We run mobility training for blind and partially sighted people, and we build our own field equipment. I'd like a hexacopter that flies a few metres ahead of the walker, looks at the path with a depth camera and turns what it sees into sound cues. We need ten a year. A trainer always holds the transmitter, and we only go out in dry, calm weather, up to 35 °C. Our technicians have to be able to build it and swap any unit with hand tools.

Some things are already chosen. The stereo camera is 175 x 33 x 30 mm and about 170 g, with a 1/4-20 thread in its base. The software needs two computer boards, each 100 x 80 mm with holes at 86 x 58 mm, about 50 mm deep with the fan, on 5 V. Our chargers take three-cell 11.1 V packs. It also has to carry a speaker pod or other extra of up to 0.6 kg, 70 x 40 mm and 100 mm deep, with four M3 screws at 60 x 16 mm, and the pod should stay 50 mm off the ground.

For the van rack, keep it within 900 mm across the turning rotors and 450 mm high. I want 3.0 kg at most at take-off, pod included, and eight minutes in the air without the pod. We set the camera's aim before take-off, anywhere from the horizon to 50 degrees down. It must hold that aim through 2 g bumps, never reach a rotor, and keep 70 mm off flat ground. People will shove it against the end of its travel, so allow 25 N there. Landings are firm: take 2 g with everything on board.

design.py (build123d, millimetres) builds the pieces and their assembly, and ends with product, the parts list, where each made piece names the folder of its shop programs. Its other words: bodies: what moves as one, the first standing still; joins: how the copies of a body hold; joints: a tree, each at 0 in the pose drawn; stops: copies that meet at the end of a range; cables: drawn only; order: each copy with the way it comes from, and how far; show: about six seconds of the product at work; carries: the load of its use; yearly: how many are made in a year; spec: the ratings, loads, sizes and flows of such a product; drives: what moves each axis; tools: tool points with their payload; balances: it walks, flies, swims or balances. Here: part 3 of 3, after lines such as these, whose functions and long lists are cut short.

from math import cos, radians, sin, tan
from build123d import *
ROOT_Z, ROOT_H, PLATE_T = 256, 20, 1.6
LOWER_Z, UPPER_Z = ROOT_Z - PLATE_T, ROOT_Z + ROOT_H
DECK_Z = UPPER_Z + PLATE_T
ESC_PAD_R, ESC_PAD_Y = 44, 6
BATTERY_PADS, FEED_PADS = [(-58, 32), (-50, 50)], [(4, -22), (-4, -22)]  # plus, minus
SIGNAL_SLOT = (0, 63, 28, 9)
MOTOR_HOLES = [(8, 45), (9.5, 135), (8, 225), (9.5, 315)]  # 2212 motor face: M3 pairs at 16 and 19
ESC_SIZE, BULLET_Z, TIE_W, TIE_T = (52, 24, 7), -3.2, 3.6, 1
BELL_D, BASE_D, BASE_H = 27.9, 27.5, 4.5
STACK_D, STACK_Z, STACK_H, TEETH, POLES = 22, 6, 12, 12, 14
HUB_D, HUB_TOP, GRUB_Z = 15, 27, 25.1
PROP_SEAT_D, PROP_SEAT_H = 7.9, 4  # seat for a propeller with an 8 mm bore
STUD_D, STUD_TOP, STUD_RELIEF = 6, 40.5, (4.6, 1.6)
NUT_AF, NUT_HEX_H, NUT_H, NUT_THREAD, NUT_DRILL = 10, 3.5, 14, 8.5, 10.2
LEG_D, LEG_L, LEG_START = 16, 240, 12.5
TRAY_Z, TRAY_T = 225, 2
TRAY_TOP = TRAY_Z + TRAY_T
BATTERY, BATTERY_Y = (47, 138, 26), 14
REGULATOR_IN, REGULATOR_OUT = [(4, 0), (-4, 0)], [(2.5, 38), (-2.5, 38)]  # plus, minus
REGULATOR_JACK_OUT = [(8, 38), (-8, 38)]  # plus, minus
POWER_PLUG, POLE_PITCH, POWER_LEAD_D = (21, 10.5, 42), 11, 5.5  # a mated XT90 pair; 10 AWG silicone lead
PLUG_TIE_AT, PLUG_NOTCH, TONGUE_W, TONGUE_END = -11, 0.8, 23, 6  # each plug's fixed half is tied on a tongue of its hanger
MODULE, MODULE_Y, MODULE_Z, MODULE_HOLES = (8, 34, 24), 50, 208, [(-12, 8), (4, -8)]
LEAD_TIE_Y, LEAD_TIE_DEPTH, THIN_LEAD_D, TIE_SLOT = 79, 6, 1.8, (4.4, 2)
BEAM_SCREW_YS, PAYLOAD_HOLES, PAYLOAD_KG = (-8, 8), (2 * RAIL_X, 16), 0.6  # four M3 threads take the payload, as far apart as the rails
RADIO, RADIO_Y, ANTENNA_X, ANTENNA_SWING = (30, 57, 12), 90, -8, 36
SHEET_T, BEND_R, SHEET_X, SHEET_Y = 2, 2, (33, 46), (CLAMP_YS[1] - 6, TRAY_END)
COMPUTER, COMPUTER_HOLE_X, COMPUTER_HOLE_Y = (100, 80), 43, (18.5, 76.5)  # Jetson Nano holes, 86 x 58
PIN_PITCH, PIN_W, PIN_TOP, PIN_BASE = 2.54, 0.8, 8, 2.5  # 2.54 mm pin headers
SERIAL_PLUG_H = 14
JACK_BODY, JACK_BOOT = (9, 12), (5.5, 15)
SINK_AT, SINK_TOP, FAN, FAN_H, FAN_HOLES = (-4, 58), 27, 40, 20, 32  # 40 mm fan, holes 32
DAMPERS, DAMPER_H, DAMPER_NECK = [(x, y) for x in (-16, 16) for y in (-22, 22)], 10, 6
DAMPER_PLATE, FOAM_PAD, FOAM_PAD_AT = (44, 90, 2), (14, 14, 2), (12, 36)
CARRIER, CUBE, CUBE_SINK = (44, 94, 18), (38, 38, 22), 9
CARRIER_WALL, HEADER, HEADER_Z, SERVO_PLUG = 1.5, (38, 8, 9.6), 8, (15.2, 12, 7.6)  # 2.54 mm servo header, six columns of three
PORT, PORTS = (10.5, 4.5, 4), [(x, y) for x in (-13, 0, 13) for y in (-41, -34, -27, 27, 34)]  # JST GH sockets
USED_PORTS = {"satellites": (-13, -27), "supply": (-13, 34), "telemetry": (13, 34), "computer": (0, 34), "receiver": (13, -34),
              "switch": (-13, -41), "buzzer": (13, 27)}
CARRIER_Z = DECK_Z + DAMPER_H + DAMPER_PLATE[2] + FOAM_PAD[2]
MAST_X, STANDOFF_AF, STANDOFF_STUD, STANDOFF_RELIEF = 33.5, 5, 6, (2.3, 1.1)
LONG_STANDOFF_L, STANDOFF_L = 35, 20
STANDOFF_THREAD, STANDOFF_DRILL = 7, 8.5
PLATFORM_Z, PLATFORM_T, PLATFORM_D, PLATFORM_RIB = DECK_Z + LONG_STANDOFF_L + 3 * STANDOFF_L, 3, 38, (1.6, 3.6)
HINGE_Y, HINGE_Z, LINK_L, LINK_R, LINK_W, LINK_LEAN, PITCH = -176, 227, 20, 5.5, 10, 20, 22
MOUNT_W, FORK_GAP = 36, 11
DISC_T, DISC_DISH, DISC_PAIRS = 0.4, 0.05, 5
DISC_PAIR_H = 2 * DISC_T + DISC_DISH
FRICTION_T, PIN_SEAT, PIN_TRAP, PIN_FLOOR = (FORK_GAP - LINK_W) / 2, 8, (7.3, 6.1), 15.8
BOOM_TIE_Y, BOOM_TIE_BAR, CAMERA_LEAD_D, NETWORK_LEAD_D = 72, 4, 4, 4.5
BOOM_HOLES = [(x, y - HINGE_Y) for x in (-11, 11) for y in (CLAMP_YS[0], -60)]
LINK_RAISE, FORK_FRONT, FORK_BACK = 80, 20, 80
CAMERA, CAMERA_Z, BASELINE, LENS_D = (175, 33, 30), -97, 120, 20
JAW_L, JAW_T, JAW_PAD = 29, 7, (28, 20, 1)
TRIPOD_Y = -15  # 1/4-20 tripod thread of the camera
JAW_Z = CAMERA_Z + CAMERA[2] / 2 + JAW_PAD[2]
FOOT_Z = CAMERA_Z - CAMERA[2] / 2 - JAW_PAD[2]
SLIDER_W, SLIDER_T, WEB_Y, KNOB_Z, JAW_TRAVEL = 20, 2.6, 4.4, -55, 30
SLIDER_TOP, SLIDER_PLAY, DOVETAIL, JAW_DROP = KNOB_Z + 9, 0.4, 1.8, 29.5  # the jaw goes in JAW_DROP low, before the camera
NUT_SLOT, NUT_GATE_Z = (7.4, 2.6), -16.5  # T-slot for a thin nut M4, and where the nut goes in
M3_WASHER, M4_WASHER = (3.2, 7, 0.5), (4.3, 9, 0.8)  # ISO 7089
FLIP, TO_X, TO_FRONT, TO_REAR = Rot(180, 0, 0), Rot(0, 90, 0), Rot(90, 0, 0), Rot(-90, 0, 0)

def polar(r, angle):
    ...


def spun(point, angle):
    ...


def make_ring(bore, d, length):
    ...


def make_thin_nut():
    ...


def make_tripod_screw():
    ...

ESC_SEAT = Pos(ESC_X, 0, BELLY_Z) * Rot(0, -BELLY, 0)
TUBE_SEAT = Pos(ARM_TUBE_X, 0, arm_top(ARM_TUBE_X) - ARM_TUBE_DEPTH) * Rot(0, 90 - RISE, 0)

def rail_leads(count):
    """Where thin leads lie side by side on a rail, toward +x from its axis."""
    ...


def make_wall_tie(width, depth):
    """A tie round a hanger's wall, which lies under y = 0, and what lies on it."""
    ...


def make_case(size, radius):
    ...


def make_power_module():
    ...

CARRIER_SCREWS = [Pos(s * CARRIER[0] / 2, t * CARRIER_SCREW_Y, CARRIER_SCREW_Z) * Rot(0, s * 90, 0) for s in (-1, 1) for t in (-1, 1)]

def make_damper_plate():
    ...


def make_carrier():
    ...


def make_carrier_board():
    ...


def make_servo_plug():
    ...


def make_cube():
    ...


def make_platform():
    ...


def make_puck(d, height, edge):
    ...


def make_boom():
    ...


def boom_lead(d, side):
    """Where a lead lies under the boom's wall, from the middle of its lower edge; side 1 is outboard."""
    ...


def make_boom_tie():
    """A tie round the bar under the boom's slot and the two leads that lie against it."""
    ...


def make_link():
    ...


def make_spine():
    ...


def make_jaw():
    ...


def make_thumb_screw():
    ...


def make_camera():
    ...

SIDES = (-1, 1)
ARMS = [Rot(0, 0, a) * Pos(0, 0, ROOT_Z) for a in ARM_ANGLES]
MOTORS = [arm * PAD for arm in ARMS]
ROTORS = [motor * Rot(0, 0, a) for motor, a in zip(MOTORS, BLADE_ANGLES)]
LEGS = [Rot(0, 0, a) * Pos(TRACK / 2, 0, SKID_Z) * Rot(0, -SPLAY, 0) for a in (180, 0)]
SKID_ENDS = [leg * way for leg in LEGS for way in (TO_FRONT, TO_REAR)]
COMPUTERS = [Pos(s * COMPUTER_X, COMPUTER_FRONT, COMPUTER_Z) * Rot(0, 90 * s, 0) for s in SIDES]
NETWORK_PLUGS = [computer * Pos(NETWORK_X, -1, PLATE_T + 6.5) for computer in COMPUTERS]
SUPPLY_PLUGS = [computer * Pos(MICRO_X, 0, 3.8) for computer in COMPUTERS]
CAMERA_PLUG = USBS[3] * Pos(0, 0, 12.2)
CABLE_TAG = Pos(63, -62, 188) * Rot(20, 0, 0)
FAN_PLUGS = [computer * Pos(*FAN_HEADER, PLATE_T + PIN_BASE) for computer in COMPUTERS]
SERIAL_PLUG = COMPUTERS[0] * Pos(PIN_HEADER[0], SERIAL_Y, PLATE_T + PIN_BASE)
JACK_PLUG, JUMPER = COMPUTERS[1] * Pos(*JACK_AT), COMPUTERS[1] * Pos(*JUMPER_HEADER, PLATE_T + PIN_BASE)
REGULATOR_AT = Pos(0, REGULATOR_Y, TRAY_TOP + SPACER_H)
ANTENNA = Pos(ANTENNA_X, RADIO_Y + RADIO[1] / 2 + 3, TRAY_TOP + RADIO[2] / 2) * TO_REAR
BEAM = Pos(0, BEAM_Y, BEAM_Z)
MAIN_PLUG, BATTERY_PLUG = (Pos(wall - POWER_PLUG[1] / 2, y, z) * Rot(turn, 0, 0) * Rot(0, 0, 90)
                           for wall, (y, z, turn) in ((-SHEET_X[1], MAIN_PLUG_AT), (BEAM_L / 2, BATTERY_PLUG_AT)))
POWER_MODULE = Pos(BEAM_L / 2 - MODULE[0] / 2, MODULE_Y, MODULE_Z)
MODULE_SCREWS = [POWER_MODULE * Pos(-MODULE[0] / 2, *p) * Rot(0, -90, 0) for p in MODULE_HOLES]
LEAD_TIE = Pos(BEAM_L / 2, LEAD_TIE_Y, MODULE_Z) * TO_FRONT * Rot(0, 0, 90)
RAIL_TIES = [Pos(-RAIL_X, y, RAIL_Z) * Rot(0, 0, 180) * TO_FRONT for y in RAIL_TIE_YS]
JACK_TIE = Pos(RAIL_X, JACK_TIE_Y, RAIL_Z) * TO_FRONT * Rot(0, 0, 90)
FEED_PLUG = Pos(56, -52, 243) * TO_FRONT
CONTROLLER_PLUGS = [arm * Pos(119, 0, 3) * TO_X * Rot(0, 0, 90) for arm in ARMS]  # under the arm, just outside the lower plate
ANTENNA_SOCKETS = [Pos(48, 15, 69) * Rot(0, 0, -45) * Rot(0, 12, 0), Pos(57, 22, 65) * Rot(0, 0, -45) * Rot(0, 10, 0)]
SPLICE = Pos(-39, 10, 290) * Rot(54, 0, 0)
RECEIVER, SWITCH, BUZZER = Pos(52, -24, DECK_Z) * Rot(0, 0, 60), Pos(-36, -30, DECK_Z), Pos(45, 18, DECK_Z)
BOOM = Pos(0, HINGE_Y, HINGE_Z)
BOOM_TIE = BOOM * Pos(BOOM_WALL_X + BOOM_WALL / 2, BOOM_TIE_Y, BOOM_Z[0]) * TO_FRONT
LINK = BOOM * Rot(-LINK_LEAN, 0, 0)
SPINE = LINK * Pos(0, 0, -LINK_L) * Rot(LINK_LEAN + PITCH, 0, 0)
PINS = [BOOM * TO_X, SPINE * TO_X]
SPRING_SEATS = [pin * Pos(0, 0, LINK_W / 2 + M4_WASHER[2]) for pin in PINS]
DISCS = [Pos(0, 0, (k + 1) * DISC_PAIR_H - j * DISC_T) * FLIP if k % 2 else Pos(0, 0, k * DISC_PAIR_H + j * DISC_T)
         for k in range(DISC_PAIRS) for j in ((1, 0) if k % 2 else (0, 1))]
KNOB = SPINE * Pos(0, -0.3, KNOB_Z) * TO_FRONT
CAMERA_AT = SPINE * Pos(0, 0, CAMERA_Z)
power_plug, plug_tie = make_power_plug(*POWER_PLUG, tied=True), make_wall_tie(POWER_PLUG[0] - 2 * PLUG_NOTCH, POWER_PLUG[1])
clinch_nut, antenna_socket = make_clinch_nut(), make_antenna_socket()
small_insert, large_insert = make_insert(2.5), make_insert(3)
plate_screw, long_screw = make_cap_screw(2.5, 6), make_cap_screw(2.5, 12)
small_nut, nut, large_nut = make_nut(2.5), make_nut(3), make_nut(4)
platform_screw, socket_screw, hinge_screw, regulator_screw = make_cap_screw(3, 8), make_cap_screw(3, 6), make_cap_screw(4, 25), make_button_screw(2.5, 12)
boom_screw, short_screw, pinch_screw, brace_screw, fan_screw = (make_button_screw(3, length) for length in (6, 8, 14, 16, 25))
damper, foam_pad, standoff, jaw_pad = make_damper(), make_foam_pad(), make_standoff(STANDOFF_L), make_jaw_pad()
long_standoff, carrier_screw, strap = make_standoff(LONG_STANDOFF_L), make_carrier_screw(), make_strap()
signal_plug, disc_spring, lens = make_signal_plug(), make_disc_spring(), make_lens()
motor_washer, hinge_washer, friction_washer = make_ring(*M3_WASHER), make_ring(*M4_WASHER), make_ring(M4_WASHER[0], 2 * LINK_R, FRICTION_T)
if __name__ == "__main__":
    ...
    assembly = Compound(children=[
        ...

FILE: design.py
        *[at * Pos(0, -POWER_PLUG[1] / 2, PLUG_TIE_AT) * plug_tie for at in (MAIN_PLUG, BATTERY_PLUG)],  # Plug tie
        POWER_MODULE * make_power_module(),  # Power module-1
        *[at * long_screw for at in MODULE_SCREWS],  # Module screw, nylon patch
        *[at * Pos(0, 0, -MODULE[0] - SHEET_T) * FLIP * clinch_nut for at in MODULE_SCREWS],  # Module nut
        LEAD_TIE * make_wall_tie(2 * POWER_LEAD_D, LEAD_TIE_DEPTH),  # Lead tie-1
        *[at * antenna_socket for at in ANTENNA_SOCKETS],  # Antenna socket
        SPLICE * Pos(0, 0, -13) * make_ring(4, 5.5, 26),  # Splice sleeve-1
        *[Pos(*p, DECK_Z) * damper for p in DAMPERS],  # Damper
        Pos(0, 0, DECK_Z + DAMPER_H) * make_damper_plate(),  # Damper plate-1
        *[Pos(s * FOAM_PAD_AT[0], t * FOAM_PAD_AT[1], CARRIER_Z - FOAM_PAD[2]) * foam_pad for s in SIDES for t in SIDES],  # Foam pad
        Pos(0, 0, CARRIER_Z) * make_carrier(),  # Autopilot carrier-1
        *[Pos(0, 0, CARRIER_Z) * at * carrier_screw for at in CARRIER_SCREWS],  # Carrier screw
        Pos(0, 0, CARRIER_Z) * make_carrier_board(),  # Carrier board-1
        Pos(0, 0, CARRIER_Z + CARRIER[2] - CUBE_SINK) * make_cube(),  # Autopilot-1
        *[Pos(*p, CARRIER_Z + CARRIER[2] - PORT[2]) * signal_plug for p in USED_PORTS.values()],  # Signal plug
        Pos(0, CARRIER[1] / 2, CARRIER_Z + HEADER_Z) * make_servo_plug(),  # Servo plug-1
        *[Pos(s * MAST_X, 0, DECK_Z) * long_standoff for s in SIDES],  # Long standoff
        *[Pos(s * MAST_X, 0, DECK_Z + LONG_STANDOFF_L + k * STANDOFF_L) * standoff for s in SIDES for k in range(3)],  # Standoff
        *[Pos(s * MAST_X, 0, UPPER_Z) * FLIP * nut for s in SIDES],  # Standoff nut
        Pos(0, 0, PLATFORM_Z) * make_platform(),  # Platform-1
        *[Pos(s * MAST_X, 0, PLATFORM_Z + PLATFORM_T) * platform_screw for s in SIDES],  # Platform screw, nylon patch
        Pos(0, 0, PLATFORM_Z + PLATFORM_T) * make_puck(50, 13, 6),  # Satellite receiver-1
        RECEIVER * make_case((32, 17, 9), 1.5),  # Radio receiver-1
        SWITCH * make_puck(9, 9, 2),  # Safety switch-1
        BUZZER * make_puck(14, 7, 1),  # Buzzer-1
        BOOM * make_boom(),  # Camera boom-1
        *[BOOM * Pos(*p, TRAY_TOP - HINGE_Z) * FLIP * large_insert for p in BOOM_HOLES],  # Boom insert
        *[BOOM * Pos(*p, TRAY_Z - HINGE_Z) * FLIP * boom_screw for p in BOOM_HOLES],  # Boom screw, nylon patch
        BOOM_TIE * make_boom_tie(),  # Boom tie-1
        LINK * make_link(),  # Camera link-1
        SPINE * make_spine(),  # Clamp spine-1
        *[at * Pos(0, 0, -FORK_GAP / 2) * friction_washer for at in PINS],  # Friction washer
        *[at * Pos(0, 0, LINK_W / 2) * hinge_washer for at in PINS],  # Hinge washer
        *[at * Pos(0, 0, DISC_PAIRS * DISC_PAIR_H) * hinge_screw for at in SPRING_SEATS],  # Hinge screw
        *[at * Pos(0, 0, -PIN_SEAT) * FLIP * hinge_washer for at in PINS],  # Hinge nut washer
        *[at * Pos(0, 0, -PIN_SEAT - M4_WASHER[2]) * Rot(0, 0, a) * FLIP * large_nut for at, a in zip(PINS, (0, 90))],  # Hinge nut
        *[at * disc * disc_spring for at in SPRING_SEATS for disc in DISCS],  # Disc spring
        SPINE * make_jaw(),  # Clamp jaw-1
        KNOB * make_thumb_screw(),  # Thumb screw-1
        SPINE * Pos(0, WEB_Y, KNOB_Z) * TO_REAR * Rot(0, 0, 90) * make_thin_nut(),  # Jaw nut-1
        *[SPINE * Pos(0, TRIPOD_Y, z) * jaw_pad for z in (FOOT_Z, JAW_Z - JAW_PAD[2])],  # Jaw pad
        CAMERA_AT * make_camera(),  # Stereo camera-1
        *[CAMERA_AT * Pos(s * BASELINE / 2, 2 - CAMERA[1], 0) * TO_FRONT * lens for s in SIDES],  # Camera lens
        SPINE * Pos(0, TRIPOD_Y, FOOT_Z - JAW_T + 3) * FLIP * make_tripod_screw(),  # Tripod screw-1
    ])


# ---------------------------------------------------------------- product
def made(name, material, finish, **more):
    return {name: {"folder": name.lower().replace(" ", "_"), "material": material, "finish": finish, **more}}


def unit(name, bought, finish, material, grams, **more):
    return {name: {"bought": bought, "finish": finish, "material": material, "grams": grams, **more}}


def standard(bought, finish, *names):
    return {name: {"bought": bought, "finish": finish} for name in names}


def thread(male, d, pitch, start, end, x=0, y=0):
    return {"male": male, "d": d, "pitch": pitch, "from": [x, y, start], "to": [x, y, end]}


def standoff_threads(length):
    return [thread(True, 3, 0.5, -STANDOFF_STUD, -STANDOFF_RELIEF[1]), thread(False, 3, 0.5, length, length - STANDOFF_THREAD)]


def point(place, x=0, y=0, z=0):
    return [round(v, 3) for v in (place * Pos(x, y, z)).position]


def way(place, x=0, y=0, z=1):
    return [round(v, 5) for v in (place * Pos(x, y, z)).position - place.position]


def copies(name, count, k=0):
    """The k-th set of count copies."""
    return [f"{name}-{k * count + i + 1}" for i in range(count)]


def joined(names, other, how):
    return [[name, other, how] for name in names]


def put(names, side=None, travel=20, **more):
    names = [names] if isinstance(names, str) else names
    return {"put": names, **({"from": side, "travel": travel} if side else {}), **more}


def by_hand(name, hands, k):
    return f"{name} {hands[k % 2]}-{k // 2 + 1}"


BLACK, RED, CARBON, DARK_STEEL = "#1c1d20 plastic", "#b01c28 paint", "#26272a plastic", "blackened steel"
NANO, ZED = "Jetson Nano developer kit 5 V 10 W", "ZED 2 stereo depth camera USB 3 5 V 2 W"
MOTOR = "brushless outrunner motor 2212 920 Kv 11.1 V 120 W sensorless"
TIE, XT90 = "cable tie 3.6 x 100", "XT90 plug and socket 90 A"
CUBE_SET = "Cube Orange autopilot with ADS-B carrier 5 V 2.5 W"
UP, DOWN, FRONT, REAR = [0, 0, 1], [0, 0, -1], [0, -1, 0], [0, 1, 0]
STUD = [thread(True, STUD_D, 1, STUD_TOP, HUB_TOP + PROP_SEAT_H + STUD_RELIEF[1])]
NUT_TAP = [thread(False, STUD_D, 1, 0, NUT_THREAD)]

pieces = {
    **made("Lower plate", "FR4", BLACK),
    **made("Regulator board", "FR4", BLACK),
    **{k: v for name in ("Upper plate", "Battery tray", "Damper plate") for k, v in made(name, "phenolic laminate", BLACK).items()},
    # What the motors and the sun warm under a steady load is ASA, good to 85 C; the fittings that take landings are PETG.
    **{k: v for name in ("Arm", "Root wedge", "Camera boom", "Camera link", "Clamp spine", "Clamp jaw") for k, v in made(name, "ASA", BLACK).items()},
    **{k: v for name in ("Leg socket", "Skid tee", "Brace collar", "Brace end", "Rail hanger", "Rail clamp", "Payload beam", "Platform")
       for k, v in made(name, "PETG", BLACK).items()},
    **made("Thumb screw", "aluminium 6061-T6", "black anodised"),
    **made("Skid cap", "ABS", BLACK),
    **made("Computer hanger right", "aluminium 5052-H32", "black anodised"),
    **made("Computer hanger left", "aluminium 5052-H32", "black anodised"),
    **made("Battery pad", "foam", "black foam"),
    **made("Foam pad", "foam", "black foam"),
    **made("Jaw pad", "rubber EPDM", "black rubber"),
    **unit("Arm tube", "stainless steel tube 6 x 5 x 142", "stainless steel", "stainless steel 304", 9.7),
    **unit("Skid sleeve", "ribbed foam sleeve 19 x 92 for 10 mm landing skids", "black foam", "foam", 2),
    **unit("Leg tube", "carbon fibre tube 16 x 14 x 240", CARBON, "carbon fibre", 17.5),
    **unit("Skid tube", "carbon fibre tube 10 x 8 x 250", CARBON, "carbon fibre", 11),
    **unit("Rail tube", "carbon fibre tube 10 x 8 x 250", CARBON, "carbon fibre", 11),
    **unit("Brace tube", "carbon fibre tube 10 x 8 x 220", CARBON, "carbon fibre", 9.6),
    # The motor is bought whole, 58 g with its nut, three with a right-hand and three with a left-hand M6 stud.
    **unit("Motor base", MOTOR, "#b01c28 anodised", "aluminium 6061-T6", 5, threads=[thread(False, 3, 0.5, 0, BASE_H, *polar(*p)) for p in MOTOR_HOLES]),
    **unit("Motor stator", MOTOR, "steel", "electrical steel M270-35A", 14),
    **unit("Motor winding", MOTOR, "copper", "copper", 9),
    **unit("Bearing outer ring", MOTOR, "steel", "bearing steel 100Cr6", 0.7),
    **unit("Bearing inner ring", MOTOR, "steel", "bearing steel 100Cr6", 0.3),
    **unit("Rotor ring", MOTOR, DARK_STEEL, "mild steel S235", 9),
    **unit("Magnet", MOTOR, "nickel", "neodymium", 0.6),
    **unit("Bell cap", MOTOR, "#b01c28 anodised", "aluminium 6061-T6", 3.5),
    **unit("Grub screw, thread lock", MOTOR, DARK_STEEL, "bolt steel 23MnB4", 0.1),
    **unit("Shaft RH", MOTOR, "stainless steel", "stainless steel 420", 5.5, threads=STUD),
    **unit("Shaft LH", MOTOR, "stainless steel", "stainless steel 420", 5.5, threads=STUD),
    **unit("Shim", MOTOR, "brass", "brass", 0.06),
    **unit("Shaft clip", MOTOR, DARK_STEEL, "spring steel", 0.1),
    **unit("Domed nut RH", "domed propeller nut M6, right-hand", "#c9ccd2 anodised", "aluminium 6061-T6", 1.4, threads=NUT_TAP),
    **unit("Domed nut LH", "domed propeller nut M6, left-hand", "black anodised", "aluminium 6061-T6", 1.4, threads=NUT_TAP),
    **unit("Motor sleeve", "knurled compression limiter for M3, 3.2 x 4.5 x 4", "aluminium", "aluminium 6061-T6", 0.09),
    **unit("Long standoff", "hexagon standoff M3 x 35, male and female", "brass", "brass C360", 6.2, threads=standoff_threads(LONG_STANDOFF_L)),
    **unit("Standoff", "hexagon standoff M3 x 20, male and female", "brass", "brass C360", 3.5, threads=standoff_threads(STANDOFF_L)),
    **unit("Board spacer", "nylon spacer 2.9 x 6 x 4", BLACK, "PA6", 0.1),
    **unit("Propeller CCW", "propeller 10 x 4.5 inch CCW", "#2a2b2e plastic", "PA6-GF30", 11),
    **unit("Propeller CW", "propeller 10 x 4.5 inch CW", "#2a2b2e plastic", "PA6-GF30", 11),

    **unit("Speed controller", "sensorless brushless speed controller ESC 30 A 11.1 V", BLACK, "FR4", 25),
    **unit("Cable tie", "cable tie 3.6 x 150", "#e4e0d4 plastic", "PA6", 0.6, flexible=True),
    **unit("Rail tie", TIE, "#e4e0d4 plastic", "PA6", 0.3, flexible=True),
    **{k: v for name in ("Jack lead tie", "Lead tie", "Plug tie", "Boom tie") for k, v in unit(name, TIE, BLACK, "PA6", 0.3, flexible=True).items()},
    **unit("Rail grommet", "rubber grommet 10 x 14 x 6", "black rubber", "rubber EPDM", 1),
    **unit("Damper", "silicone damping ball 12 x 10", "#b8505c rubber", "silicone", 1),
    **unit("Battery", "LiPo battery 3S 11.1 V 5.2 Ah 35C with balance lead", "#1d2426 plastic", "lithium polymer", 370),
    **unit("Battery strap", "non-slip hook and loop strap 20 x 250", "black fabric", "fabric", 5, flexible=True),
    **unit("Telemetry radio", "telemetry radio 915 MHz 5 V 1 W", BLACK, "FR4", 16,
           threads=[{"male": True, "d": 6.35, "pitch": 0.706, "from": [ANTENNA_X, RADIO[1] / 2 + 10, RADIO[2] / 2], "to": [ANTENNA_X, RADIO[1] / 2, RADIO[2] / 2]}]),
    **unit("Antenna", "hinged dipole antenna 915 MHz RP-SMA", BLACK, "TPU", 21, threads=[thread(False, 6.35, 0.706, 0, 7)]),
    **unit("Computer", NANO, "#15181a plastic", "FR4", 62),
    **unit("Heat sink", NANO, "black anodised", "aluminium 6063-T6", 58,
           threads=[thread(False, 3, 0.5, SINK_TOP, SINK_TOP - 8, s * FAN_HOLES / 2, t * FAN_HOLES / 2) for s in SIDES for t in SIDES]),
    **unit("USB socket", NANO, "steel", "stainless steel 304", 4),
    **unit("USB tongue", NANO, "#1f6fc4 plastic", "PBT-GF30", 0.3),
    **unit("Network socket", NANO, "steel", "stainless steel 304", 5),
    **unit("Display socket", NANO, "steel", "stainless steel 304", 6),
    **unit("Fan", "fan 40 x 20 5 V 0.5 W", BLACK, "PBT-GF30", 22),
    **unit("Network plug", "RJ45 patch cable plug", BLACK, "PC", 3),
    **unit("Supply plug", "micro USB plug 5 V 3 A", "#1f6fc4 plastic", "PVC", 2),
    **unit("Camera plug", "USB 3 type A plug", BLACK, "PVC", 5),
    **unit("Serial plug", "2.54 mm crimp plug, 2 x 5 ways, keyed by a blanked way", BLACK, "PBT-GF30", 0.9),
    **unit("Jack plug", "angled DC barrel plug 5.5 x 2.1, 5 A", BLACK, "PVC", 3),
    **unit("Supply jumper", "2.54 mm jumper plug", BLACK, "PBT-GF30", 0.1),
    **unit("Fan plug", "2.54 mm fan plug, 4 ways, keyed", "#e4e0d4 plastic", "PA6", 0.4),
    **unit("Cable tag", "self-adhesive cable flag", "#d8d4cc plastic", "PET", 0.2),
    **unit("Feed plug", "XT30 plug and socket 15 A", "#d8b040 plastic", "PA6", 2.5),
    **unit("Controller plug", "XT30 plug and socket 15 A", "#d8b040 plastic", "PA6", 2.5),
    **unit("Main plug", XT90, "#e0a030 plastic", "PA6", 15),
    **unit("Battery plug", XT90, BLACK, "PA6", 15),
    **unit("Power module", "power module, current sensor 90 A with 5 V 3 A supply", BLACK, "FR4", 12),
    # The two aerial leads of the left computer's wireless card hang free, with nothing screwed on.
    **unit("Antenna socket", "RP-SMA bulkhead socket on a 1.1 mm pigtail", "brass", "brass C360", 2.5),
    **unit("Splice sleeve", "heat-shrink sleeve 6 x 26", "#d8dade plastic", "HDPE", 0.5),
    **unit("Autopilot carrier", CUBE_SET, BLACK, "ABS", 18),
    **unit("Carrier screw", CUBE_SET, "stainless steel", "stainless steel 304", 0.05),
    **unit("Carrier board", CUBE_SET, "#15181a plastic", "FR4", 24),
    **unit("Signal plug", "JST GH plug, keyed", "#e4e0d4 plastic", "PA6", 0.2),
    **unit("Servo plug", "2.54 mm crimp plug, 6 x 3 ways, keyed by a rib", BLACK, "PBT-GF30", 1.5),
    **unit("Autopilot", CUBE_SET, "#d2601a paint", "aluminium 6061-T6", 35),
    **unit("Satellite receiver", "GNSS receiver with compass 5 V 0.3 W", BLACK, "ABS", 30),
    **unit("Radio receiver", "radio control receiver 2.4 GHz 5 V", BLACK, "ABS", 8),
    **unit("Safety switch", "arming safety switch, push button", RED, "ABS", 2),
    **unit("Buzzer", "piezo buzzer 5 V", BLACK, "ABS", 2),
    **unit("Stereo camera", ZED, "#2b2e33 paint", "aluminium 6061-T6", 164,
           threads=[thread(False, 6.35, 1.27, -CAMERA[2] / 2, 6.5 - CAMERA[2] / 2, 0, TRIPOD_Y)]),
    **unit("Camera lens", ZED, "#6a6a66 plastic", "glass", 1.5),
    **unit("Tripod screw", "camera screw 1/4-20 x 3/8", "stainless steel", "stainless steel 304", 4, threads=[thread(True, 6.35, 1.27, 0, -9.5)]),
    **unit("Disc spring", "disc spring DIN 2093 A 8 x 4.2 x 0.4, 210 N as fitted", DARK_STEEL, "spring steel", 0.11),
    **unit("Friction washer", "vulcanised fibre washer 4.3 x 11 x 0.5", "#3a2220 plastic", "vulcanised fibre", 0.05),
    **standard("ISO7089 M3", "zinc steel", "Motor washer"),
    **standard("ISO7089 M4", "zinc steel", "Hinge washer", "Hinge nut washer"),
    # Liquid thread lock cracks PETG and ASA: only the standoffs' studs get it, other screws have a nylon patch or a lock nut.
    **standard("INSERT M2.5x4", "brass", "Root insert", "Post insert", "Hanger insert"),
    **standard("INSERT M3x4", "brass", "Socket insert", "Clamp insert", "Boom insert", "Beam insert"),
    # Self-clinching: pressed in from the hanger's inner face, the head sinks flush and the sheet flows into the undercut behind it.
    **standard("STANDOFF M2.5x6", "zinc steel", "Clinch standoff"),
    **standard("CLINCH M2.5", "zinc steel", "Module nut"),
    **standard("ISO4762 M2.5x6", DARK_STEEL, "Upper plate screw, nylon patch", "Lower plate screw, nylon patch",
               "Hanger screw, nylon patch", "Computer screw, nylon patch"),
    **standard("ISO4762 M2.5x12", DARK_STEEL, "Tee screw", "Post screw, nylon patch", "Module screw, nylon patch"),
    **standard("ISO4762 M3x6", DARK_STEEL, "Socket screw, nylon patch"),
    **standard("ISO4762 M3x8", DARK_STEEL, "Platform screw, nylon patch"),
    **standard("ISO4762 M4x25", DARK_STEEL, "Hinge screw"),
    **standard("ISO7380 M2.5x12", DARK_STEEL, "Regulator screw"),
    **standard("ISO7380 M3x6", DARK_STEEL, "Boom screw, nylon patch", "Front tray screw, nylon patch", "Beam screw, nylon patch"),
    **standard("ISO7380 M3x8", DARK_STEEL, "Tray screw, nylon patch", "Motor screw, nylon patch"),
    **standard("ISO7380 M3x14", "stainless steel", "Pinch screw", "Clamp screw"),
    **standard("ISO7380 M3x16", "stainless steel", "Brace screw"),
    **standard("ISO7380 M3x25", DARK_STEEL, "Fan screw, nylon patch"),
    **standard("ISO10511 M2.5", "zinc steel", "Tee nut", "Regulator nut"),
    **standard("ISO10511 M3", "zinc steel", "Pinch nut", "Brace nut", "Clamp nut", "Standoff nut"),
    **standard("ISO10511 M4", "zinc steel", "Hinge nut"),
    **standard("ISO4035 M4", "zinc steel", "Jaw nut"),
}

bodies = {
    "frame": ["Lower plate-1"],
    "link": ["Camera link-1"],
    "clamp": ["Clamp spine-1", "Hinge screw-2", "Hinge nut-2", "Hinge nut washer-2", *copies("Disc spring", len(DISCS), 1), "Friction washer-2",
              "Hinge washer-2", "Jaw pad-1", "Stereo camera-1", "Camera lens-1", "Camera lens-2", "Tripod screw-1"],
    "jaw": ["Clamp jaw-1", "Jaw pad-2", "Jaw nut-1"],
    "thumb screw": ["Thumb screw-1"],
}
joints, drives, joins, order, computer_steps, last_steps = [], [], [], [], [], []


# Motors and arms
# The propeller's wash cools the winding through the windows of cap and base.
for k, (motor, rotor) in enumerate(zip(MOTORS, ROTORS)):
    n, up, down = k + 1, way(motor), way(motor, z=-1)
    shaft_name, nut_name = by_hand("Shaft", ("RH", "LH"), k), by_hand("Domed nut", ("RH", "LH"), k)
    propeller_name = by_hand("Propeller", ("CCW", "CW"), k)
    outers, inners, magnets = copies("Bearing outer ring", 2, k), copies("Bearing inner ring", 2, k), copies("Magnet", POLES, k)
    bell = [shaft_name, f"Bell cap-{n}", f"Rotor ring-{n}", f"Grub screw, thread lock-{n}", f"Shim-{n}", f"Shaft clip-{n}", *inners, *magnets]
    bodies[f"rotor {n}"] = [*bell, propeller_name, nut_name]
    joints.append({"name": f"rotor {n}", "type": "hinge", "on": "frame", "moves": f"rotor {n}", "at": point(motor), "axis": up})
    drives.append({"joint": f"rotor {n}", "by": [f"Motor stator-{n}", f"Rotor ring-{n}"], "rated": 0.11, "peak": 0.15, "speed": 7100 * 6})
    motor_parts = [f"Motor base-{n}", f"Motor stator-{n}", f"Motor winding-{n}", *outers, *bell]
    sleeves = copies("Motor sleeve", 4, k)
    posts = copies("Post insert", 4, k)
    joins += [*joined(posts + sleeves, f"Arm-{n}", "press"), *joined(copies("Root insert", 2, k), f"Root wedge-{n}", "press"),
              *joined([f"Arm tube-{n}", f"Root wedge-{n}"], f"Arm-{n}", "glue"),
              [f"Speed controller-{n}", f"Arm-{n}", "glue"], [f"Cable tie-{n}", f"Arm-{n}", "tie"], [f"Cable tie-{n}", f"Speed controller-{n}", "tie"]]
    order += [
        {"group": f"arm {n}", "steps": [
            put(f"Arm-{n}"), put(posts[:2], UP, 10), put(posts[2:], DOWN, 10), put(f"Arm tube-{n}", way(ARMS[k] * TUBE_SEAT, z=-1), 190),
            put(f"Root wedge-{n}", UP, 10), put(copies("Root insert", 2, k), UP, 10), put(sleeves, up, 10), put(motor_parts, up),
            put(copies("Motor washer", 4, k), down, 15), put(copies("Motor screw, nylon patch", 4, k), down, 15),
            put(f"Speed controller-{n}", way(ARMS[k] * ESC_SEAT, z=-1)), put(f"Cable tie-{n}", in_place="tied")]}]
    last_steps += [put(propeller_name, up), put(nut_name, up, 12)]

# Legs, rails and computers
MODULE_STEPS = [put(copies("Module nut", 2), [1, 0, 0], 10), put("Power module-1", [-1, 0, 0]), put(copies("Module screw, nylon patch", 2), [-1, 0, 0])]
for k, s in enumerate(SIDES):
    n, out, inward, along = k + 1, way(LEGS[k], 1, 0, 0), way(LEGS[k], -1, 0, 0), way(LEGS[k])
    tee_name, sleeves, caps = f"Skid tee-{n}", copies("Skid sleeve", 2, k), copies("Skid cap", 2, k)
    ends = [way(at) for at in SKID_ENDS[2 * k:2 * k + 2]]
    grommets, clamps = copies("Rail grommet", 2, k), copies("Rail clamp", 3, k)
    sheet = f"Computer hanger {('right', 'left')[k]}-1"
    joins += [*joined(copies("Socket insert", 4, k), f"Leg socket-{n}", "press"),
              *joined([f"Leg socket-{n}", f"Brace collar-{n}", tee_name], f"Leg tube-{n}", "clamp"), [tee_name, f"Skid tube-{n}", "clamp"],
              *joined(sleeves, f"Skid tube-{n}", "press"), *joined(caps, f"Skid tube-{n}", "glue"), [f"Brace end-{n}", "Brace tube-1", "glue"],
              *joined(grommets, f"Rail tube-{n}", "press"), *joined(clamps, f"Rail tube-{n}", "clamp"),
              *joined(copies("Clinch standoff", 3, k), sheet, "press"),
              [f"Network plug-{n}", f"Network socket-{n}", "press"], *joined([f"Supply plug-{n}", f"Fan plug-{n}"], f"Computer-{n}", "press")]
    for i in (2 * k + 1, 2 * k + 2):
        joins += [*joined(copies("Hanger insert", 2, i - 1), f"Rail hanger-{i}", "press"), [f"Rail grommet-{i}", f"Rail hanger-{i}", "snap"]]
        order.append({"group": f"hanger {i}", "steps": [
            put(f"Rail hanger-{i}"), put(copies("Hanger insert", 2, i - 1), UP, 10), put(f"Rail grommet-{i}", FRONT, 15)]})
    for i in range(3 * k + 1, 3 * k + 4):
        joins.append([f"Clamp insert-{i}", f"Rail clamp-{i}", "press"])
        order.append({"group": f"clamp {i}", "steps": [
            put(f"Rail clamp-{i}"), put(f"Clamp insert-{i}", DOWN, 10), put(f"Clamp nut-{i}", [s, 0, 0], 12), put(f"Clamp screw-{i}", UP)]})
    order += [
        {"group": f"socket {n}", "steps": [put(f"Leg socket-{n}"), put(copies("Socket insert", 4, k), UP, 10)]},
        {"group": f"leg {n}", "steps": [
            put(tee_name), put(f"Skid tube-{n}", FRONT, 160), put(f"Leg tube-{n}", along), put(copies("Tee nut", 3, k), inward, 12),
            put(copies("Tee screw", 3, k), out, 25), put(f"Brace collar-{n}", along, LEG_L),
            *[put(name, end, 110) for name, end in zip(sleeves, ends)], *[put(name, end) for name, end in zip(caps, ends)]]},
        {"group": f"rail {n}", "steps": [
            put(f"Rail tube-{n}"), put(f"@clamp {3 * k + 2}", FRONT, 100), put(f"@clamp {3 * k + 1}", FRONT, 40), put(f"@clamp {3 * k + 3}", REAR, 70),
            put(f"@hanger {2 * k + 1}", FRONT, 30), put(f"@hanger {2 * k + 2}", REAR, 60)]},
        {"group": f"wall {n}", "steps": [put(sheet), put(copies("Clinch standoff", 3, k), [-s, 0, 0]), *(MODULE_STEPS if s > 0 else [])]}]
    computer_steps += [
        put([f"Computer-{n}", f"Heat sink-{n}", f"Network socket-{n}", f"Display socket-{n}",
             *copies("USB socket", 2, k), *copies("USB tongue", 4, k)], [s, 0, 0]),
        put(copies("Computer screw, nylon patch", 3, k), [s, 0, 0], 40),
        put(f"Fan-{n}", [s, 0, 0]), put(copies("Fan screw, nylon patch", 4, k), [s, 0, 0], 30), put(f"Fan plug-{n}", [s, 0, 0]),
        put([f"Network plug-{n}", f"Supply plug-{n}"], FRONT, 30)]

SIGNAL_PLUGS = copies("Signal plug", len(USED_PORTS))
joins += [*joined([*SIGNAL_PLUGS, "Servo plug-1"], "Carrier board-1", "press"),
          *joined(copies("Damper", 4), "Upper plate-1", "snap"), *joined(copies("Damper", 4), "Damper plate-1", "snap"),
          *joined(copies("Foam pad", 4), "Damper plate-1", "glue"), *joined(copies("Foam pad", 4), "Autopilot carrier-1", "glue"),
          *joined(["Radio receiver-1", "Safety switch-1", "Buzzer-1"], "Upper plate-1", "glue"), ["Satellite receiver-1", "Platform-1", "glue"],
          *joined(["Battery pad-1", "Telemetry radio-1"], "Battery tray-1", "glue"), *joined(copies("Module nut", 2), "Computer hanger left-1", "press"),
          *[join for name in copies("Battery strap", 2) for join in joined(["Battery-1", "Battery tray-1"], name, "tie")],
          *joined(copies("Rail tie", 2), "Rail tube-1", "tie"), ["Jack lead tie-1", "Rail tube-2", "tie"], ["Lead tie-1", "Computer hanger left-1", "tie"],
          *joined(["Main plug-1", "Computer hanger right-1"], "Plug tie-1", "tie"), *joined(["Battery plug-1", "Computer hanger left-1"], "Plug tie-2", "tie"),
          ["Serial plug-1", "Computer-1", "press"], *joined(["Jack plug-1", "Supply jumper-1"], "Computer-2", "press"),
          *joined(copies("Beam insert", 8), "Payload beam-1", "press"),
          *joined(copies("Boom insert", 4), "Camera boom-1", "press"), ["Camera plug-1", "USB socket-4", "press"], ["Boom tie-1", "Camera boom-1", "tie"],
          ["Jaw pad-1", "Clamp spine-1", "glue"], ["Jaw pad-2", "Clamp jaw-1", "glue"]]

order += [
    {"group": "deck", "steps": [
        put("Upper plate-1"), put(copies("Damper", 4), UP), put("Damper plate-1", UP), put(copies("Foam pad", 4), UP),
        put(["Autopilot carrier-1", "Carrier board-1", "Autopilot-1", *copies("Carrier screw", 4)], UP),
        put(["Radio receiver-1", "Safety switch-1", "Buzzer-1"], UP),
        put(SIGNAL_PLUGS, UP), put("Servo plug-1", REAR),
        put(copies("Long standoff", 2), UP), put(copies("Standoff nut", 2), DOWN), *[put([f"Standoff-{k}", f"Standoff-{k + 3}"], UP) for k in (1, 2, 3)],
        put("Platform-1", UP), put(copies("Platform screw, nylon patch", 2), UP), put("Satellite receiver-1", UP)]},
    {"group": "boom", "steps": [put("Camera boom-1"), put(copies("Boom insert", 4), DOWN), put("Hinge nut washer-1", DOWN), put("Hinge nut-1", DOWN)]},
    {"group": "beam", "steps": [
        put("Payload beam-1"), *[put(copies("Beam insert", 2, k), [s, 0, 0], 10) for k, s in enumerate(SIDES)], put(copies("Beam insert", 4, 1), DOWN, 10)]},
    {"group": "payload", "steps": [
        put("Battery tray-1"), put(copies("Board spacer", 4), UP), put("Regulator board-1", UP), put(copies("Regulator screw", 4), DOWN),
        put(copies("Regulator nut", 4), UP), put("Telemetry radio-1", UP), put("Antenna-1", REAR), put("@boom", UP),
        put(copies("Boom screw, nylon patch", 4), DOWN), put("Battery pad-1", DOWN), put("@rail 1", UP, 30), put("@wall 1", DOWN),
        put(copies("Tray screw, nylon patch", 2), DOWN, 120), put("@rail 2", UP, 30), put("@wall 2", DOWN), put(copies("Tray screw, nylon patch", 2, 1), DOWN, 120),
        put(copies("Front tray screw, nylon patch", 2), DOWN),
        put("@beam", DOWN, 70), *[put(copies("Beam screw, nylon patch", 2, k), [s, 0, 0]) for k, s in enumerate(SIDES)],
        put(["Main plug-1", "Battery plug-1"], [-1, 0, 0]), put([*copies("Plug tie", 2), "Lead tie-1"], in_place="tied"), *computer_steps,
        put(["Camera plug-1", "Jack plug-1"], FRONT, 30), put("Supply jumper-1", [1, 0, 0]), put("Serial plug-1", [-1, 0, 0]),
        put([*copies("Rail tie", 2), "Jack lead tie-1"], in_place="tied")]},
    {"group": "brace", "steps": [put("Brace tube-1"), put("Brace end-1", [-1, 0, 0]), put("Brace end-2", [1, 0, 0])]},
    {"group": "camera clamp", "steps": [
        put("Clamp spine-1"), put("Hinge nut washer-2", way(SPINE, 0, 1, 0)), put("Hinge nut-2", way(SPINE, 0, 1, 0)),
        put("Jaw nut-1", path=[way(SPINE, z=NUT_GATE_Z - KNOB_Z), way(SPINE, 0, 10, 0)]), put("Jaw pad-1", way(SPINE, 0, -1, 0), 30),
        {"group": "jaw", "steps": [put("Clamp jaw-1"), put("Jaw pad-2", way(SPINE, z=-1))]},
        put("@jaw", path=[way(SPINE, z=-JAW_DROP), way(SPINE, 0, -40, 0)]), put("Thumb screw-1", way(KNOB)),
        put(["Stereo camera-1", *copies("Camera lens", 2)], way(SPINE, 0, -1, 0), 40), put("Tripod screw-1", way(SPINE, z=-1))]},
    put("Lower plate-1"), put(["@socket 1"], DOWN), put(["@socket 2"], DOWN), put(copies("Socket screw, nylon patch", 8), UP),
    *[step for k in range(6) for step in (put(f"@arm {k + 1}", UP, 30), put(copies("Lower plate screw, nylon patch", 2, k), DOWN))],
    put(copies("Controller plug", 6), DOWN),
    put("@deck", UP, 30), put(copies("Upper plate screw, nylon patch", 12), UP), put(copies("Post screw, nylon patch", 12), UP),
    put("@payload", DOWN, 60), put(copies("Hanger screw, nylon patch", 8), UP, 40),
    *[put(f"@leg {k + 1}", way(LEGS[k], z=-1), 30) for k in range(2)],
    put(copies("Pinch screw", 2), FRONT, 30), put(copies("Pinch nut", 2), REAR, 15),
    put("@brace", DOWN, 40), put(copies("Brace screw", 2), FRONT), put(copies("Brace nut", 2), REAR),
    put("Camera link-1", way(LINK, z=-1)), put("Friction washer-1", [0, *polar(1, 270 - LINK_RAISE)]),
    *[put(name, [1, 0, 0], 40) for name in ("Hinge washer-1", *copies("Disc spring", len(DISCS)), "Hinge screw-1")],
    put("@camera clamp", way(LINK, z=-1)), put("Friction washer-2", way(SPINE, 0, *polar(1, 90 + FORK_FRONT)), 16),
    *[put(name, [1, 0, 0], 40) for name in ("Hinge washer-2", *copies("Disc spring", len(DISCS), 1), "Hinge screw-2")],
    put("Boom tie-1", in_place="tied"),
    put("Battery-1", REAR, 190), put(copies("Battery strap", 2), in_place="wound"), put("Cable tag-1", FRONT, 10), put("Feed plug-1", [1, 0, 0], 40),
    put(copies("Antenna socket", 2), REAR, 40), put("Splice sleeve-1", [-1, 0, 0], 15),
    *last_steps]

# The hinges are set by hand with the battery unplugged, and their ranges are all that the forks allow.
BEND = LINK_LEAN + PITCH
joints += [
    {"name": "camera arm", "type": "hinge", "on": "frame", "moves": "link", "at": point(BOOM), "axis": [1, 0, 0],
     "range": [LINK_LEAN - LINK_RAISE, 0], "holds_by": ["Friction washer-1", "Camera link-1"]},
    {"name": "camera tilt", "type": "hinge", "on": "link", "moves": "clamp", "at": point(SPINE), "axis": [1, 0, 0],
     "range": [-FORK_FRONT - BEND, FORK_BACK - BEND], "holds_by": ["Friction washer-2", "Camera link-1"]},
    {"name": "jaw", "type": "slide", "on": "clamp", "moves": "jaw", "at": point(KNOB), "axis": way(SPINE), "range": [0, JAW_TRAVEL],
     "after": {"jaw lock": 360}, "holds_by": ["Clamp jaw-1", "Clamp spine-1"]},
    {"name": "jaw lock", "type": "screw", "on": "jaw", "moves": "thumb screw", "at": point(KNOB), "axis": way(KNOB), "pitch": 0.7,
     "range": [0, 6 * 360], "comes_out": True}]


def lead(d, finish, *points):
    """A cable through points on the frame; a point that moves comes with its body."""
    spots = [p if isinstance(p[0], str) else ("frame", p) for p in points]
    at = [Vector(*p) for _, p in spots]
    steps = [(b - a).normalized() for a, b in zip(at, at[1:])]
    headings = [(a + b).normalized() for a, b in zip(steps[:1] + steps, steps + steps[-1:])]
    return {"d": d, "finish": finish, "through": [[body, list(p), [round(v, 3) for v in h]] for (body, p), h in zip(spots, headings)]}


def on(place, *points):
    return [point(place, *p) for p in points]


def to_port(name, aside=0):
    """The last points of a lead that drops into its plug on the carrier."""
    (x, y), top = USED_PORTS[name], CARRIER_Z + CARRIER[2]
    return [(x + aside, y, top + 1), (x + aside, y, top - 2)]


def pole(plug, end, side):
    """The first two points of a lead that leaves a power plug: end 1 is the half that pulls off, side 1 is plus."""
    return on(plug, *[(-side * POLE_PITCH / 2, 0, end * (POWER_PLUG[2] / 2 + out)) for out in (0, POWER_LEAD_D)])


def module_end(end, side):
    """Where a lead leaves the power module: end 1 is the rear, side 1 is plus."""
    return point(POWER_MODULE, 0, end * MODULE[1] / 2, -side * POWER_LEAD_D / 2)


def through(tie, x, y, sense=1):
    """The two points of a lead in a tie."""
    return on(tie, (x, y, -sense * TIE_W / 2), (x, y, sense * TIE_W / 2))


# Battery rail, 11.1 V: battery (182 A), XT90 plug, power module, XT90 plug, lower plate, six 30 A speed controllers, on 10 AWG leads.
# It carries 30 to 55 A in a hover, 72 A (11.4 A a motor) at full throttle, and 90 A (14.5 A, the peak torque) while all rotors speed up.
# Plugs, leads, sensor and plate all bear that peak. As in other multirotors this rail has no fuse: one that opened would stop every rotor.
# The module is screwed to its hanger, the fixed half of each plug is tied to one, and so are the leads between: no pull reaches a solder joint.
# The cells have no protection chip: the autopilot reads their voltage from the power module, sounds the buzzer and lands.
# Each motor has three phase leads from its controller, which senses back-EMF; each controller has a signal lead from the carrier's servo header.
# An XT30 plug in each controller's supply leads bears its 14.5 A peak and lets it be swapped without a soldering iron.
# Computer rails, 5.1 V 3 A each: lower plate's 5 A fuse, XT30 feed plug, regulator board, computers and their fans.
# The right computer takes 2 A at its micro USB socket. The left one also feeds the camera's USB 3 lead, 2.5 A in all, and takes that at its
# 4 A barrel jack, which the supply jumper selects; its micro USB lead serves only with the jumper off, on the bench without the camera.
# The serial lead brings obstacle data from the right computer's UART to the carrier, with a keyed plug at each end.
# Every lead between the tray and the frame has a plug, so the tray comes off with its eight hanger screws.
# Avionics rail, 5 V 3 A: power module, carrier; the carrier feeds the satellite receiver, both radios, the buzzer and the safety switch.
# The radio receiver has plus, minus and an SBUS lead to the carrier, which brings the sticks and the kill switch.
# The safety switch and the transmitter stop all six motor outputs; the main plug cuts off motors and computers, the battery plug everything.
PLUS, MINUS, THIN_RED, WHITE = "#b0242c rubber", "black rubber", "#b04a56 rubber", "#d8dade rubber"
REGULATOR_TOP = REGULATOR_AT * Pos(0, 0, PLATE_T)
cables = []
for k, at in enumerate(ARMS):
    esc, pin = at * ESC_SEAT, (10, 6, 2, -2, -6, -10)[(k + 1) % 6]
    for s, finish in ((1, PLUS), (-1, MINUS)):
        y = s * ESC_PAD_Y
        cables.append(lead(2.6, finish, *on(at, (ESC_PAD_R, y, 0), (ESC_PAD_R + 2.5, y, 6), (ESC_PAD_R + 10, y, 9), (80, y, 5.5), (98, 3 * s, 3.2)),
                           point(CONTROLLER_PLUGS[k], 2.5 * s, 0, -10)))
        cables.append(lead(2.6, finish, point(CONTROLLER_PLUGS[k], 2.5 * s, 0, 10), point(esc, -ESC_SIZE[0] / 2, 3 * s, -3.5)))
    for s in (-1, 0, 1):
        y = 2.1 * s
        cables.append(lead(2, MINUS, *on(esc, (ESC_SIZE[0] / 2 + 19, 6 * s, BULLET_Z)),
                           *on(MOTORS[k], (-56, 6 * s, -12.5), (-42, 4.5 * s, -17 - s), (-28, 3 * s, -14.5),
                               (-20.8, y, -8), (-19, y, -1.8), (-15.5, y, 1.4), (-11, y, 1.7))))
    inner = [] if k in (1, 2) else on(at, (40, 0, 12), (22, 0, 11)) + [(pin, 26, ROOT_Z + 9), (pin, 48, ROOT_Z + 9)]
    cables.append(lead(1.5, THIN_RED, *on(esc, (-ESC_SIZE[0] / 2, 0, -3)), *on(at, (120, 0, 7), (95, 0, 7), (66, 0, 8)), *inner,
                       (pin, 59, ROOT_Z + 13), (pin, SIGNAL_SLOT[1] + 1, DECK_Z), (pin, 76, DECK_Z + 8), (pin, 92 + pin, DECK_Z + 16),
                       (pin, 96 + pin, DECK_Z + 28 + k % 3), (pin, 84 + pin, DECK_Z + 34 + k % 3), (0.7 * pin, 64, CARRIER_Z + 10),
                       (0.635 * pin, (CARRIER[1] + SERVO_PLUG[1]) / 2, CARRIER_Z + HEADER_Z)))
for s, finish, feed, inlet, outlet, jack in zip((-1, 1), (PLUS, MINUS), FEED_PADS, REGULATOR_IN, REGULATOR_OUT, REGULATOR_JACK_OUT):
    cables += [
        lead(1.6, finish, point(REGULATOR_TOP, *spun(outlet, 180)), (s - 4, -41, 240), (-14, s - 45, 240), (-24, s - 46, 233), (-36, s - 46, 231.5),
             (-47, s - 47, 230), (s - 54, -52, 226), (s - 54, -51, 217), point(SUPPLY_PLUGS[0], 0, -19, 0.8 * s)),
        lead(1.6, finish, point(REGULATOR_TOP, *outlet), (4 - s, 40, 240), (14, 45 - s, 239), (24, 46 - s, 232), (38, 43 - s, 231), (48 - s, 25, 230),
             (48 - s, -25, 229), (50 - s, -46, 214), (51 - s, -54, 175), (53 - s, -56, 142), (54 - s, -50, 130), point(SUPPLY_PLUGS[1], 0, -19, -0.8 * s)),
        lead(THIN_LEAD_D, finish, point(REGULATOR_TOP, *jack), (jack[0] + 3, 37, 243 + s), (14 - 6 * s, 34 + 3 * s, 250 + 1.5 * s), (28 + s, 24, 249),
             *through(JACK_TIE, *rail_leads(2)[(1 - s) // 2]), (34.5 + 1.5 * s, 0, 249), (45 + s, s - 13, 245), (54 + s, s - 22, 237),
             point(JACK_PLUG, -JACK_BOOT[1], -JACK_BODY[1] / 2, s * THIN_LEAD_D / 2)),
        lead(1.8, finish, (*feed, LOWER_Z), (feed[0] + 2, s - 21, 249), (feed[0] + 10, 1.5 * s - 20, 247.5), (25, 1.2 * s - 19, 250.5),
             (42, 1.2 * s - 20, 250), (53 + 2 * s, s - 28, 245), point(FEED_PLUG, 2.5 * s, 0, -10)),
        lead(1.8, finish, point(FEED_PLUG, 2.5 * s, 0, 10), (53 + 2 * s, -71 - s, 245), (42, -75 - 1.2 * s, 250), (28, -72 - 1.2 * s, 250.5),
             (15 - s, -62 - s, 248), (7 - 1.5 * s, -44, 245), (inlet[0], -12, 244), (inlet[0], -3, 240), point(REGULATOR_TOP, *inlet)),
        *[lead(1.5, finish, *on(at, (16, 62, 37 + s), (30, 68, 40 + s), (46, 60, 36 + s), (45, 48, 23 + s), (37 + s, 35, 18 + s), (28 + s, 27, 17)),
               point(plug, 1.27 * s, 0, 8))
          for at, plug in zip(COMPUTERS, FAN_PLUGS)],
        lead(1.5, finish, point(RECEIVER, -16, s, 5), (38 + s, -45, 290), (30 + s, -44, 312), (20 + s, -38, 321), (14 + s, -35, 316), *to_port("receiver", s)),
        lead(1.5, finish, point(SWITCH, s, -4.3, 3), (s - 35, -41, 284), (s - 30, -42, 304), (s - 21, -41, 316), (s - 15, -41, 314.5), *to_port("switch", s)),
        lead(1.5, finish, point(BUZZER, s, 6.9, 3), (42 + s, 31, 285), (32 + s, 30, 306), (22 + s, 28, 316), (15 + s, 27, 314.5), *to_port("buzzer", s))]
MAST_LEAD = [(0, 0, PLATFORM_Z + PLATFORM_T), (0, 1, 366), (-5, 12, 356), (-12, 36, 358), (-15, 60, 367), (-15, 76, 361), (-15, 80, 340), (-20, 70, 313),
             (-29, 54, 293), (-37, 37, 281.5), point(SPLICE, 0, 0, -16), point(SPLICE, 0, 0, -8), point(SPLICE)]
SERIAL_SLACK = [(-48, -4, 230), (-48, -20, 231), (-48, -36, 233), (-48, -45, 241), (-48, -37, 249), (-48, -24, 247.5), (-48, -11, 243), (-48, 2, 238)]
BATTERY_FRONT = BATTERY_Y - BATTERY[1] / 2
# Plus and minus, each from the battery to its plug, from the module under the battery's way out to the main plug, and from there to the plate
POWER_WAYS = [([(18, BATTERY_FRONT, 214), (18, -60, 213), (20, -73, 205), (24, -78, 188), (30, -72, 166), (36, -55, 150)],
               [(39, 94, 199), (30, 105, 181), (6, 106, 156), (-23, 103, 146), (-43, 99, 152)], [(-53, 60, 227), (-56, 45, 239), (-58, 35, 249)]),
              ([(10, BATTERY_FRONT, 212), (9, -58, 210), (4, -64, 200), (0, -66, 177), (10, -61, 157), (23, -58, 152), (34, -52, 155)],
               [(39, 97, 205), (30, 110, 186), (6, 112, 159), (-23, 111, 149), (-44, 108, 157)], [(-51, 69, 233), (-50, 55, 247)])]
for s, finish, pad, (from_battery, across, to_plate) in zip((1, -1), (PLUS, MINUS), BATTERY_PADS, POWER_WAYS):
    cables += [
        lead(POWER_LEAD_D, finish, *from_battery, *pole(BATTERY_PLUG, 1, s)[::-1]),
        lead(POWER_LEAD_D, finish, *pole(BATTERY_PLUG, -1, s), (39, 13 + 3 * s, 200 - 4 * s), (40, 26, 206.5 - 3 * s), module_end(-1, s)),
        lead(POWER_LEAD_D, finish, module_end(1, s), *through(LEAD_TIE, -s * POWER_LEAD_D / 2, POWER_LEAD_D / 2, -1), *across, *pole(MAIN_PLUG, -1, s)[::-1]),
        lead(POWER_LEAD_D, finish, *pole(MAIN_PLUG, 1, s), *to_plate, (*pad, LOWER_Z))]
cables += [
    lead(1.1, MINUS, point(COMPUTERS[1], COMPUTER[0] / 2, 36, 0.8), (53, 15, 108), (51, 15, 86), *on(ANTENNA_SOCKETS[0], (0, 0, 4), (0, 0, -3))),
    lead(1.1, MINUS, point(COMPUTERS[1], COMPUTER[0] / 2, 38, 0.8), (55, 18, 108), (59, 19, 84), *on(ANTENNA_SOCKETS[1], (0, 0, 4), (0, 0, -3))),
    lead(1.5, THIN_RED, point(RECEIVER, -16, 3, 5), (35, -44, 290), (28, -41, 311), (21, -36, 319), (17, -34.5, 316), *to_port("receiver", 3)),
    lead(NETWORK_LEAD_D, MINUS, point(NETWORK_PLUGS[0], 0, -16), (-55, -62, 204), (-32, -96, 212), (-13, -116, 218), (0, -120, 220), (11, -114, 221),
         *through(BOOM_TIE, *boom_lead(NETWORK_LEAD_D, -1), -1), (18, -91, 220), (29, -73, 217),
         (30, -45, 211), (28, -30, 199), (19, -22, 188), (-2, -15, 183), (-20, -12, 176), (-30, -12, 157), (-24, -18, 142), (-3, -30, 134),
         (24, -58, 135), (43, -67, 138), (56, -59, 141), point(NETWORK_PLUGS[1], 0, -16)),
    # The bow ahead of the tie is the slack for both camera hinges, and too short to reach a rotor
    lead(CAMERA_LEAD_D, MINUS, *[("clamp", p) for p in on(CAMERA_AT, (30, 0, 0), (29, 14, 6), (25, 17, 34), (22, 13, 70))], (23, -160, 208), (27, -156, 222),
         *[(38 + x, y - 138, 228 - k) for k, (x, y) in enumerate(polar(15, 45 * k - 90) for k in range(5))], (24, -117, 222),
         *through(BOOM_TIE, *boom_lead(CAMERA_LEAD_D, 1), -1), (24, -92, 221), (36, -85, 221), (52, -80, 219), (61, -69, 208), *on(CABLE_TAG, (0, 0, 7), (0, 0, 0), (0, 0, -5)), point(CAMERA_PLUG, 0, -28)),
    lead(4, MINUS, *MAST_LEAD),  # the jacket; its cores go on past the sleeve
    lead(3, THIN_RED, *MAST_LEAD, point(SPLICE, 0, 0, 13), (-36, -14, 308), (-28, -23, 318), (-17, -27, 318), *to_port("satellites")),
    lead(THIN_LEAD_D, THIN_RED, point(POWER_MODULE, -3, MODULE[1] / 2), *through(LEAD_TIE, 0, LEAD_TIE_DEPTH - THIN_LEAD_D / 2, -1), (33, 96, 209),
         (29, 114, 226), (17, 124, 239), (-6, 131, 246), (-28, 132, 250), (-37, 123, 245), *through(RAIL_TIES[0], *rail_leads(1)[0], -1), (-44, 99, 243),
         (-54, 86, 245), (-70, 61, 248), (-77, 47, 256), (-71, 37, 264), (-55, 30, 272), (-48, 28, 281), (-41, 29, 302), (-27, 33, 319), (-16, 34, 318),
         *to_port("supply")),
    lead(1.5, THIN_RED, (0, RADIO_Y - RADIO[1] / 2, 235), (0, 52, 240), (1, 43, 244), (1, 33, 244), (1, 20, 248), (2, 8, 250), (4, 2, 257),
         (8, 10, 264), (12, 50, 266), (12, 61, 272), (12, 70, 286), (13, 66, 310), (13, 46, 318), (13, 36, 315.5), *to_port("telemetry")),
    lead(THIN_LEAD_D, THIN_RED, point(SERIAL_PLUG, 0, -PIN_PITCH, SERIAL_PLUG_H), (-74, 41, 222), (-74, 35, 230), (-60, 33, 234), (-45, 36, 236), (-38, 32, 240),
         *through(RAIL_TIES[1], *rail_leads(1)[0], -1), (-38, 14, 239), (-43, 6, 233), *SERIAL_SLACK, (-48, 13, 240), (-41, 18, 249), (-28, 16, 251),
         (-14, 8, 250), (-6, 1, 255), (-5, 3, 264), (-9, 14, 271), (-13, 45, 271), (-12, 59, 272), (-12, 65, 280), (-14, 76, 291), (-11, 70, 310),
         (-4, 48, 320), (0, 37, 318), *to_port("computer")),
    lead(3, WHITE, *SERIAL_SLACK[:3]), lead(3, WHITE, *SERIAL_SLACK[5:]),  # heat-shrink sleeves on that lead
    lead(1, MINUS, point(RECEIVER, 16, 0, 5), (61, -5, 289), (50, -1, 312), (45, 0, 338), (46, -2, 362)),
    lead(1.8, MINUS, *on(ANTENNA, (0, 0, 7), (0, 0, 15)))]  # coaxial feed inside the antenna's stem

product = {
    "name": "Assistive hexacopter drone with depth camera",
    "yearly": 10,
    "pieces": pieces, "bodies": bodies, "joins": joins, "joints": joints, "drives": drives, "order": order,
    "stops": [{"joint": "camera arm", "at": at, "between": ["Camera link-1", "Camera boom-1"]} for at in (LINK_LEAN - LINK_RAISE, 0)]
    + [{"joint": "camera tilt", "at": at, "between": ["Camera link-1", "Clamp spine-1"]} for at in (-FORK_FRONT - BEND, FORK_BACK - BEND)]
    + [{"joint": "jaw", "at": 0, "between": ["Jaw pad-2", "Stereo camera-1"]}, {"joint": "jaw", "at": JAW_TRAVEL, "between": ["Thumb screw-1", "Clamp spine-1"]}],
    # Further load is screwed under the payload beam, in a room 80 wide, 90 long and 130 deep; there it balances the camera.
    # Full thrust, 46 N, is 1.7 times the weight, and 1.4 with this payload.
    "tools": [{"on": "Payload beam-1", "at": point(BEAM), "payload_kg": PAYLOAD_KG}],
    "carries": [{"on": ["Payload beam-1"], "newtons": round(9.81 * PAYLOAD_KG)}],
    "balances": True,
    "cables": cables,
    "show": [{"move": {"camera arm": arm_angle, "camera tilt": tilt}, "seconds": 0.8} for arm_angle, tilt in ((-30, 8), (0, 30), (0, 0))]
    + [{"move": {f"rotor {k + 1}": 360 * turns * (-1) ** k for k in range(6)}, "seconds": 1.2, "steady": True} for turns in (1, 4, 9)],
    "spec": {"grams": 2760, "volts": 11.1, "watts": 410, "run_hours": 0.11},
}
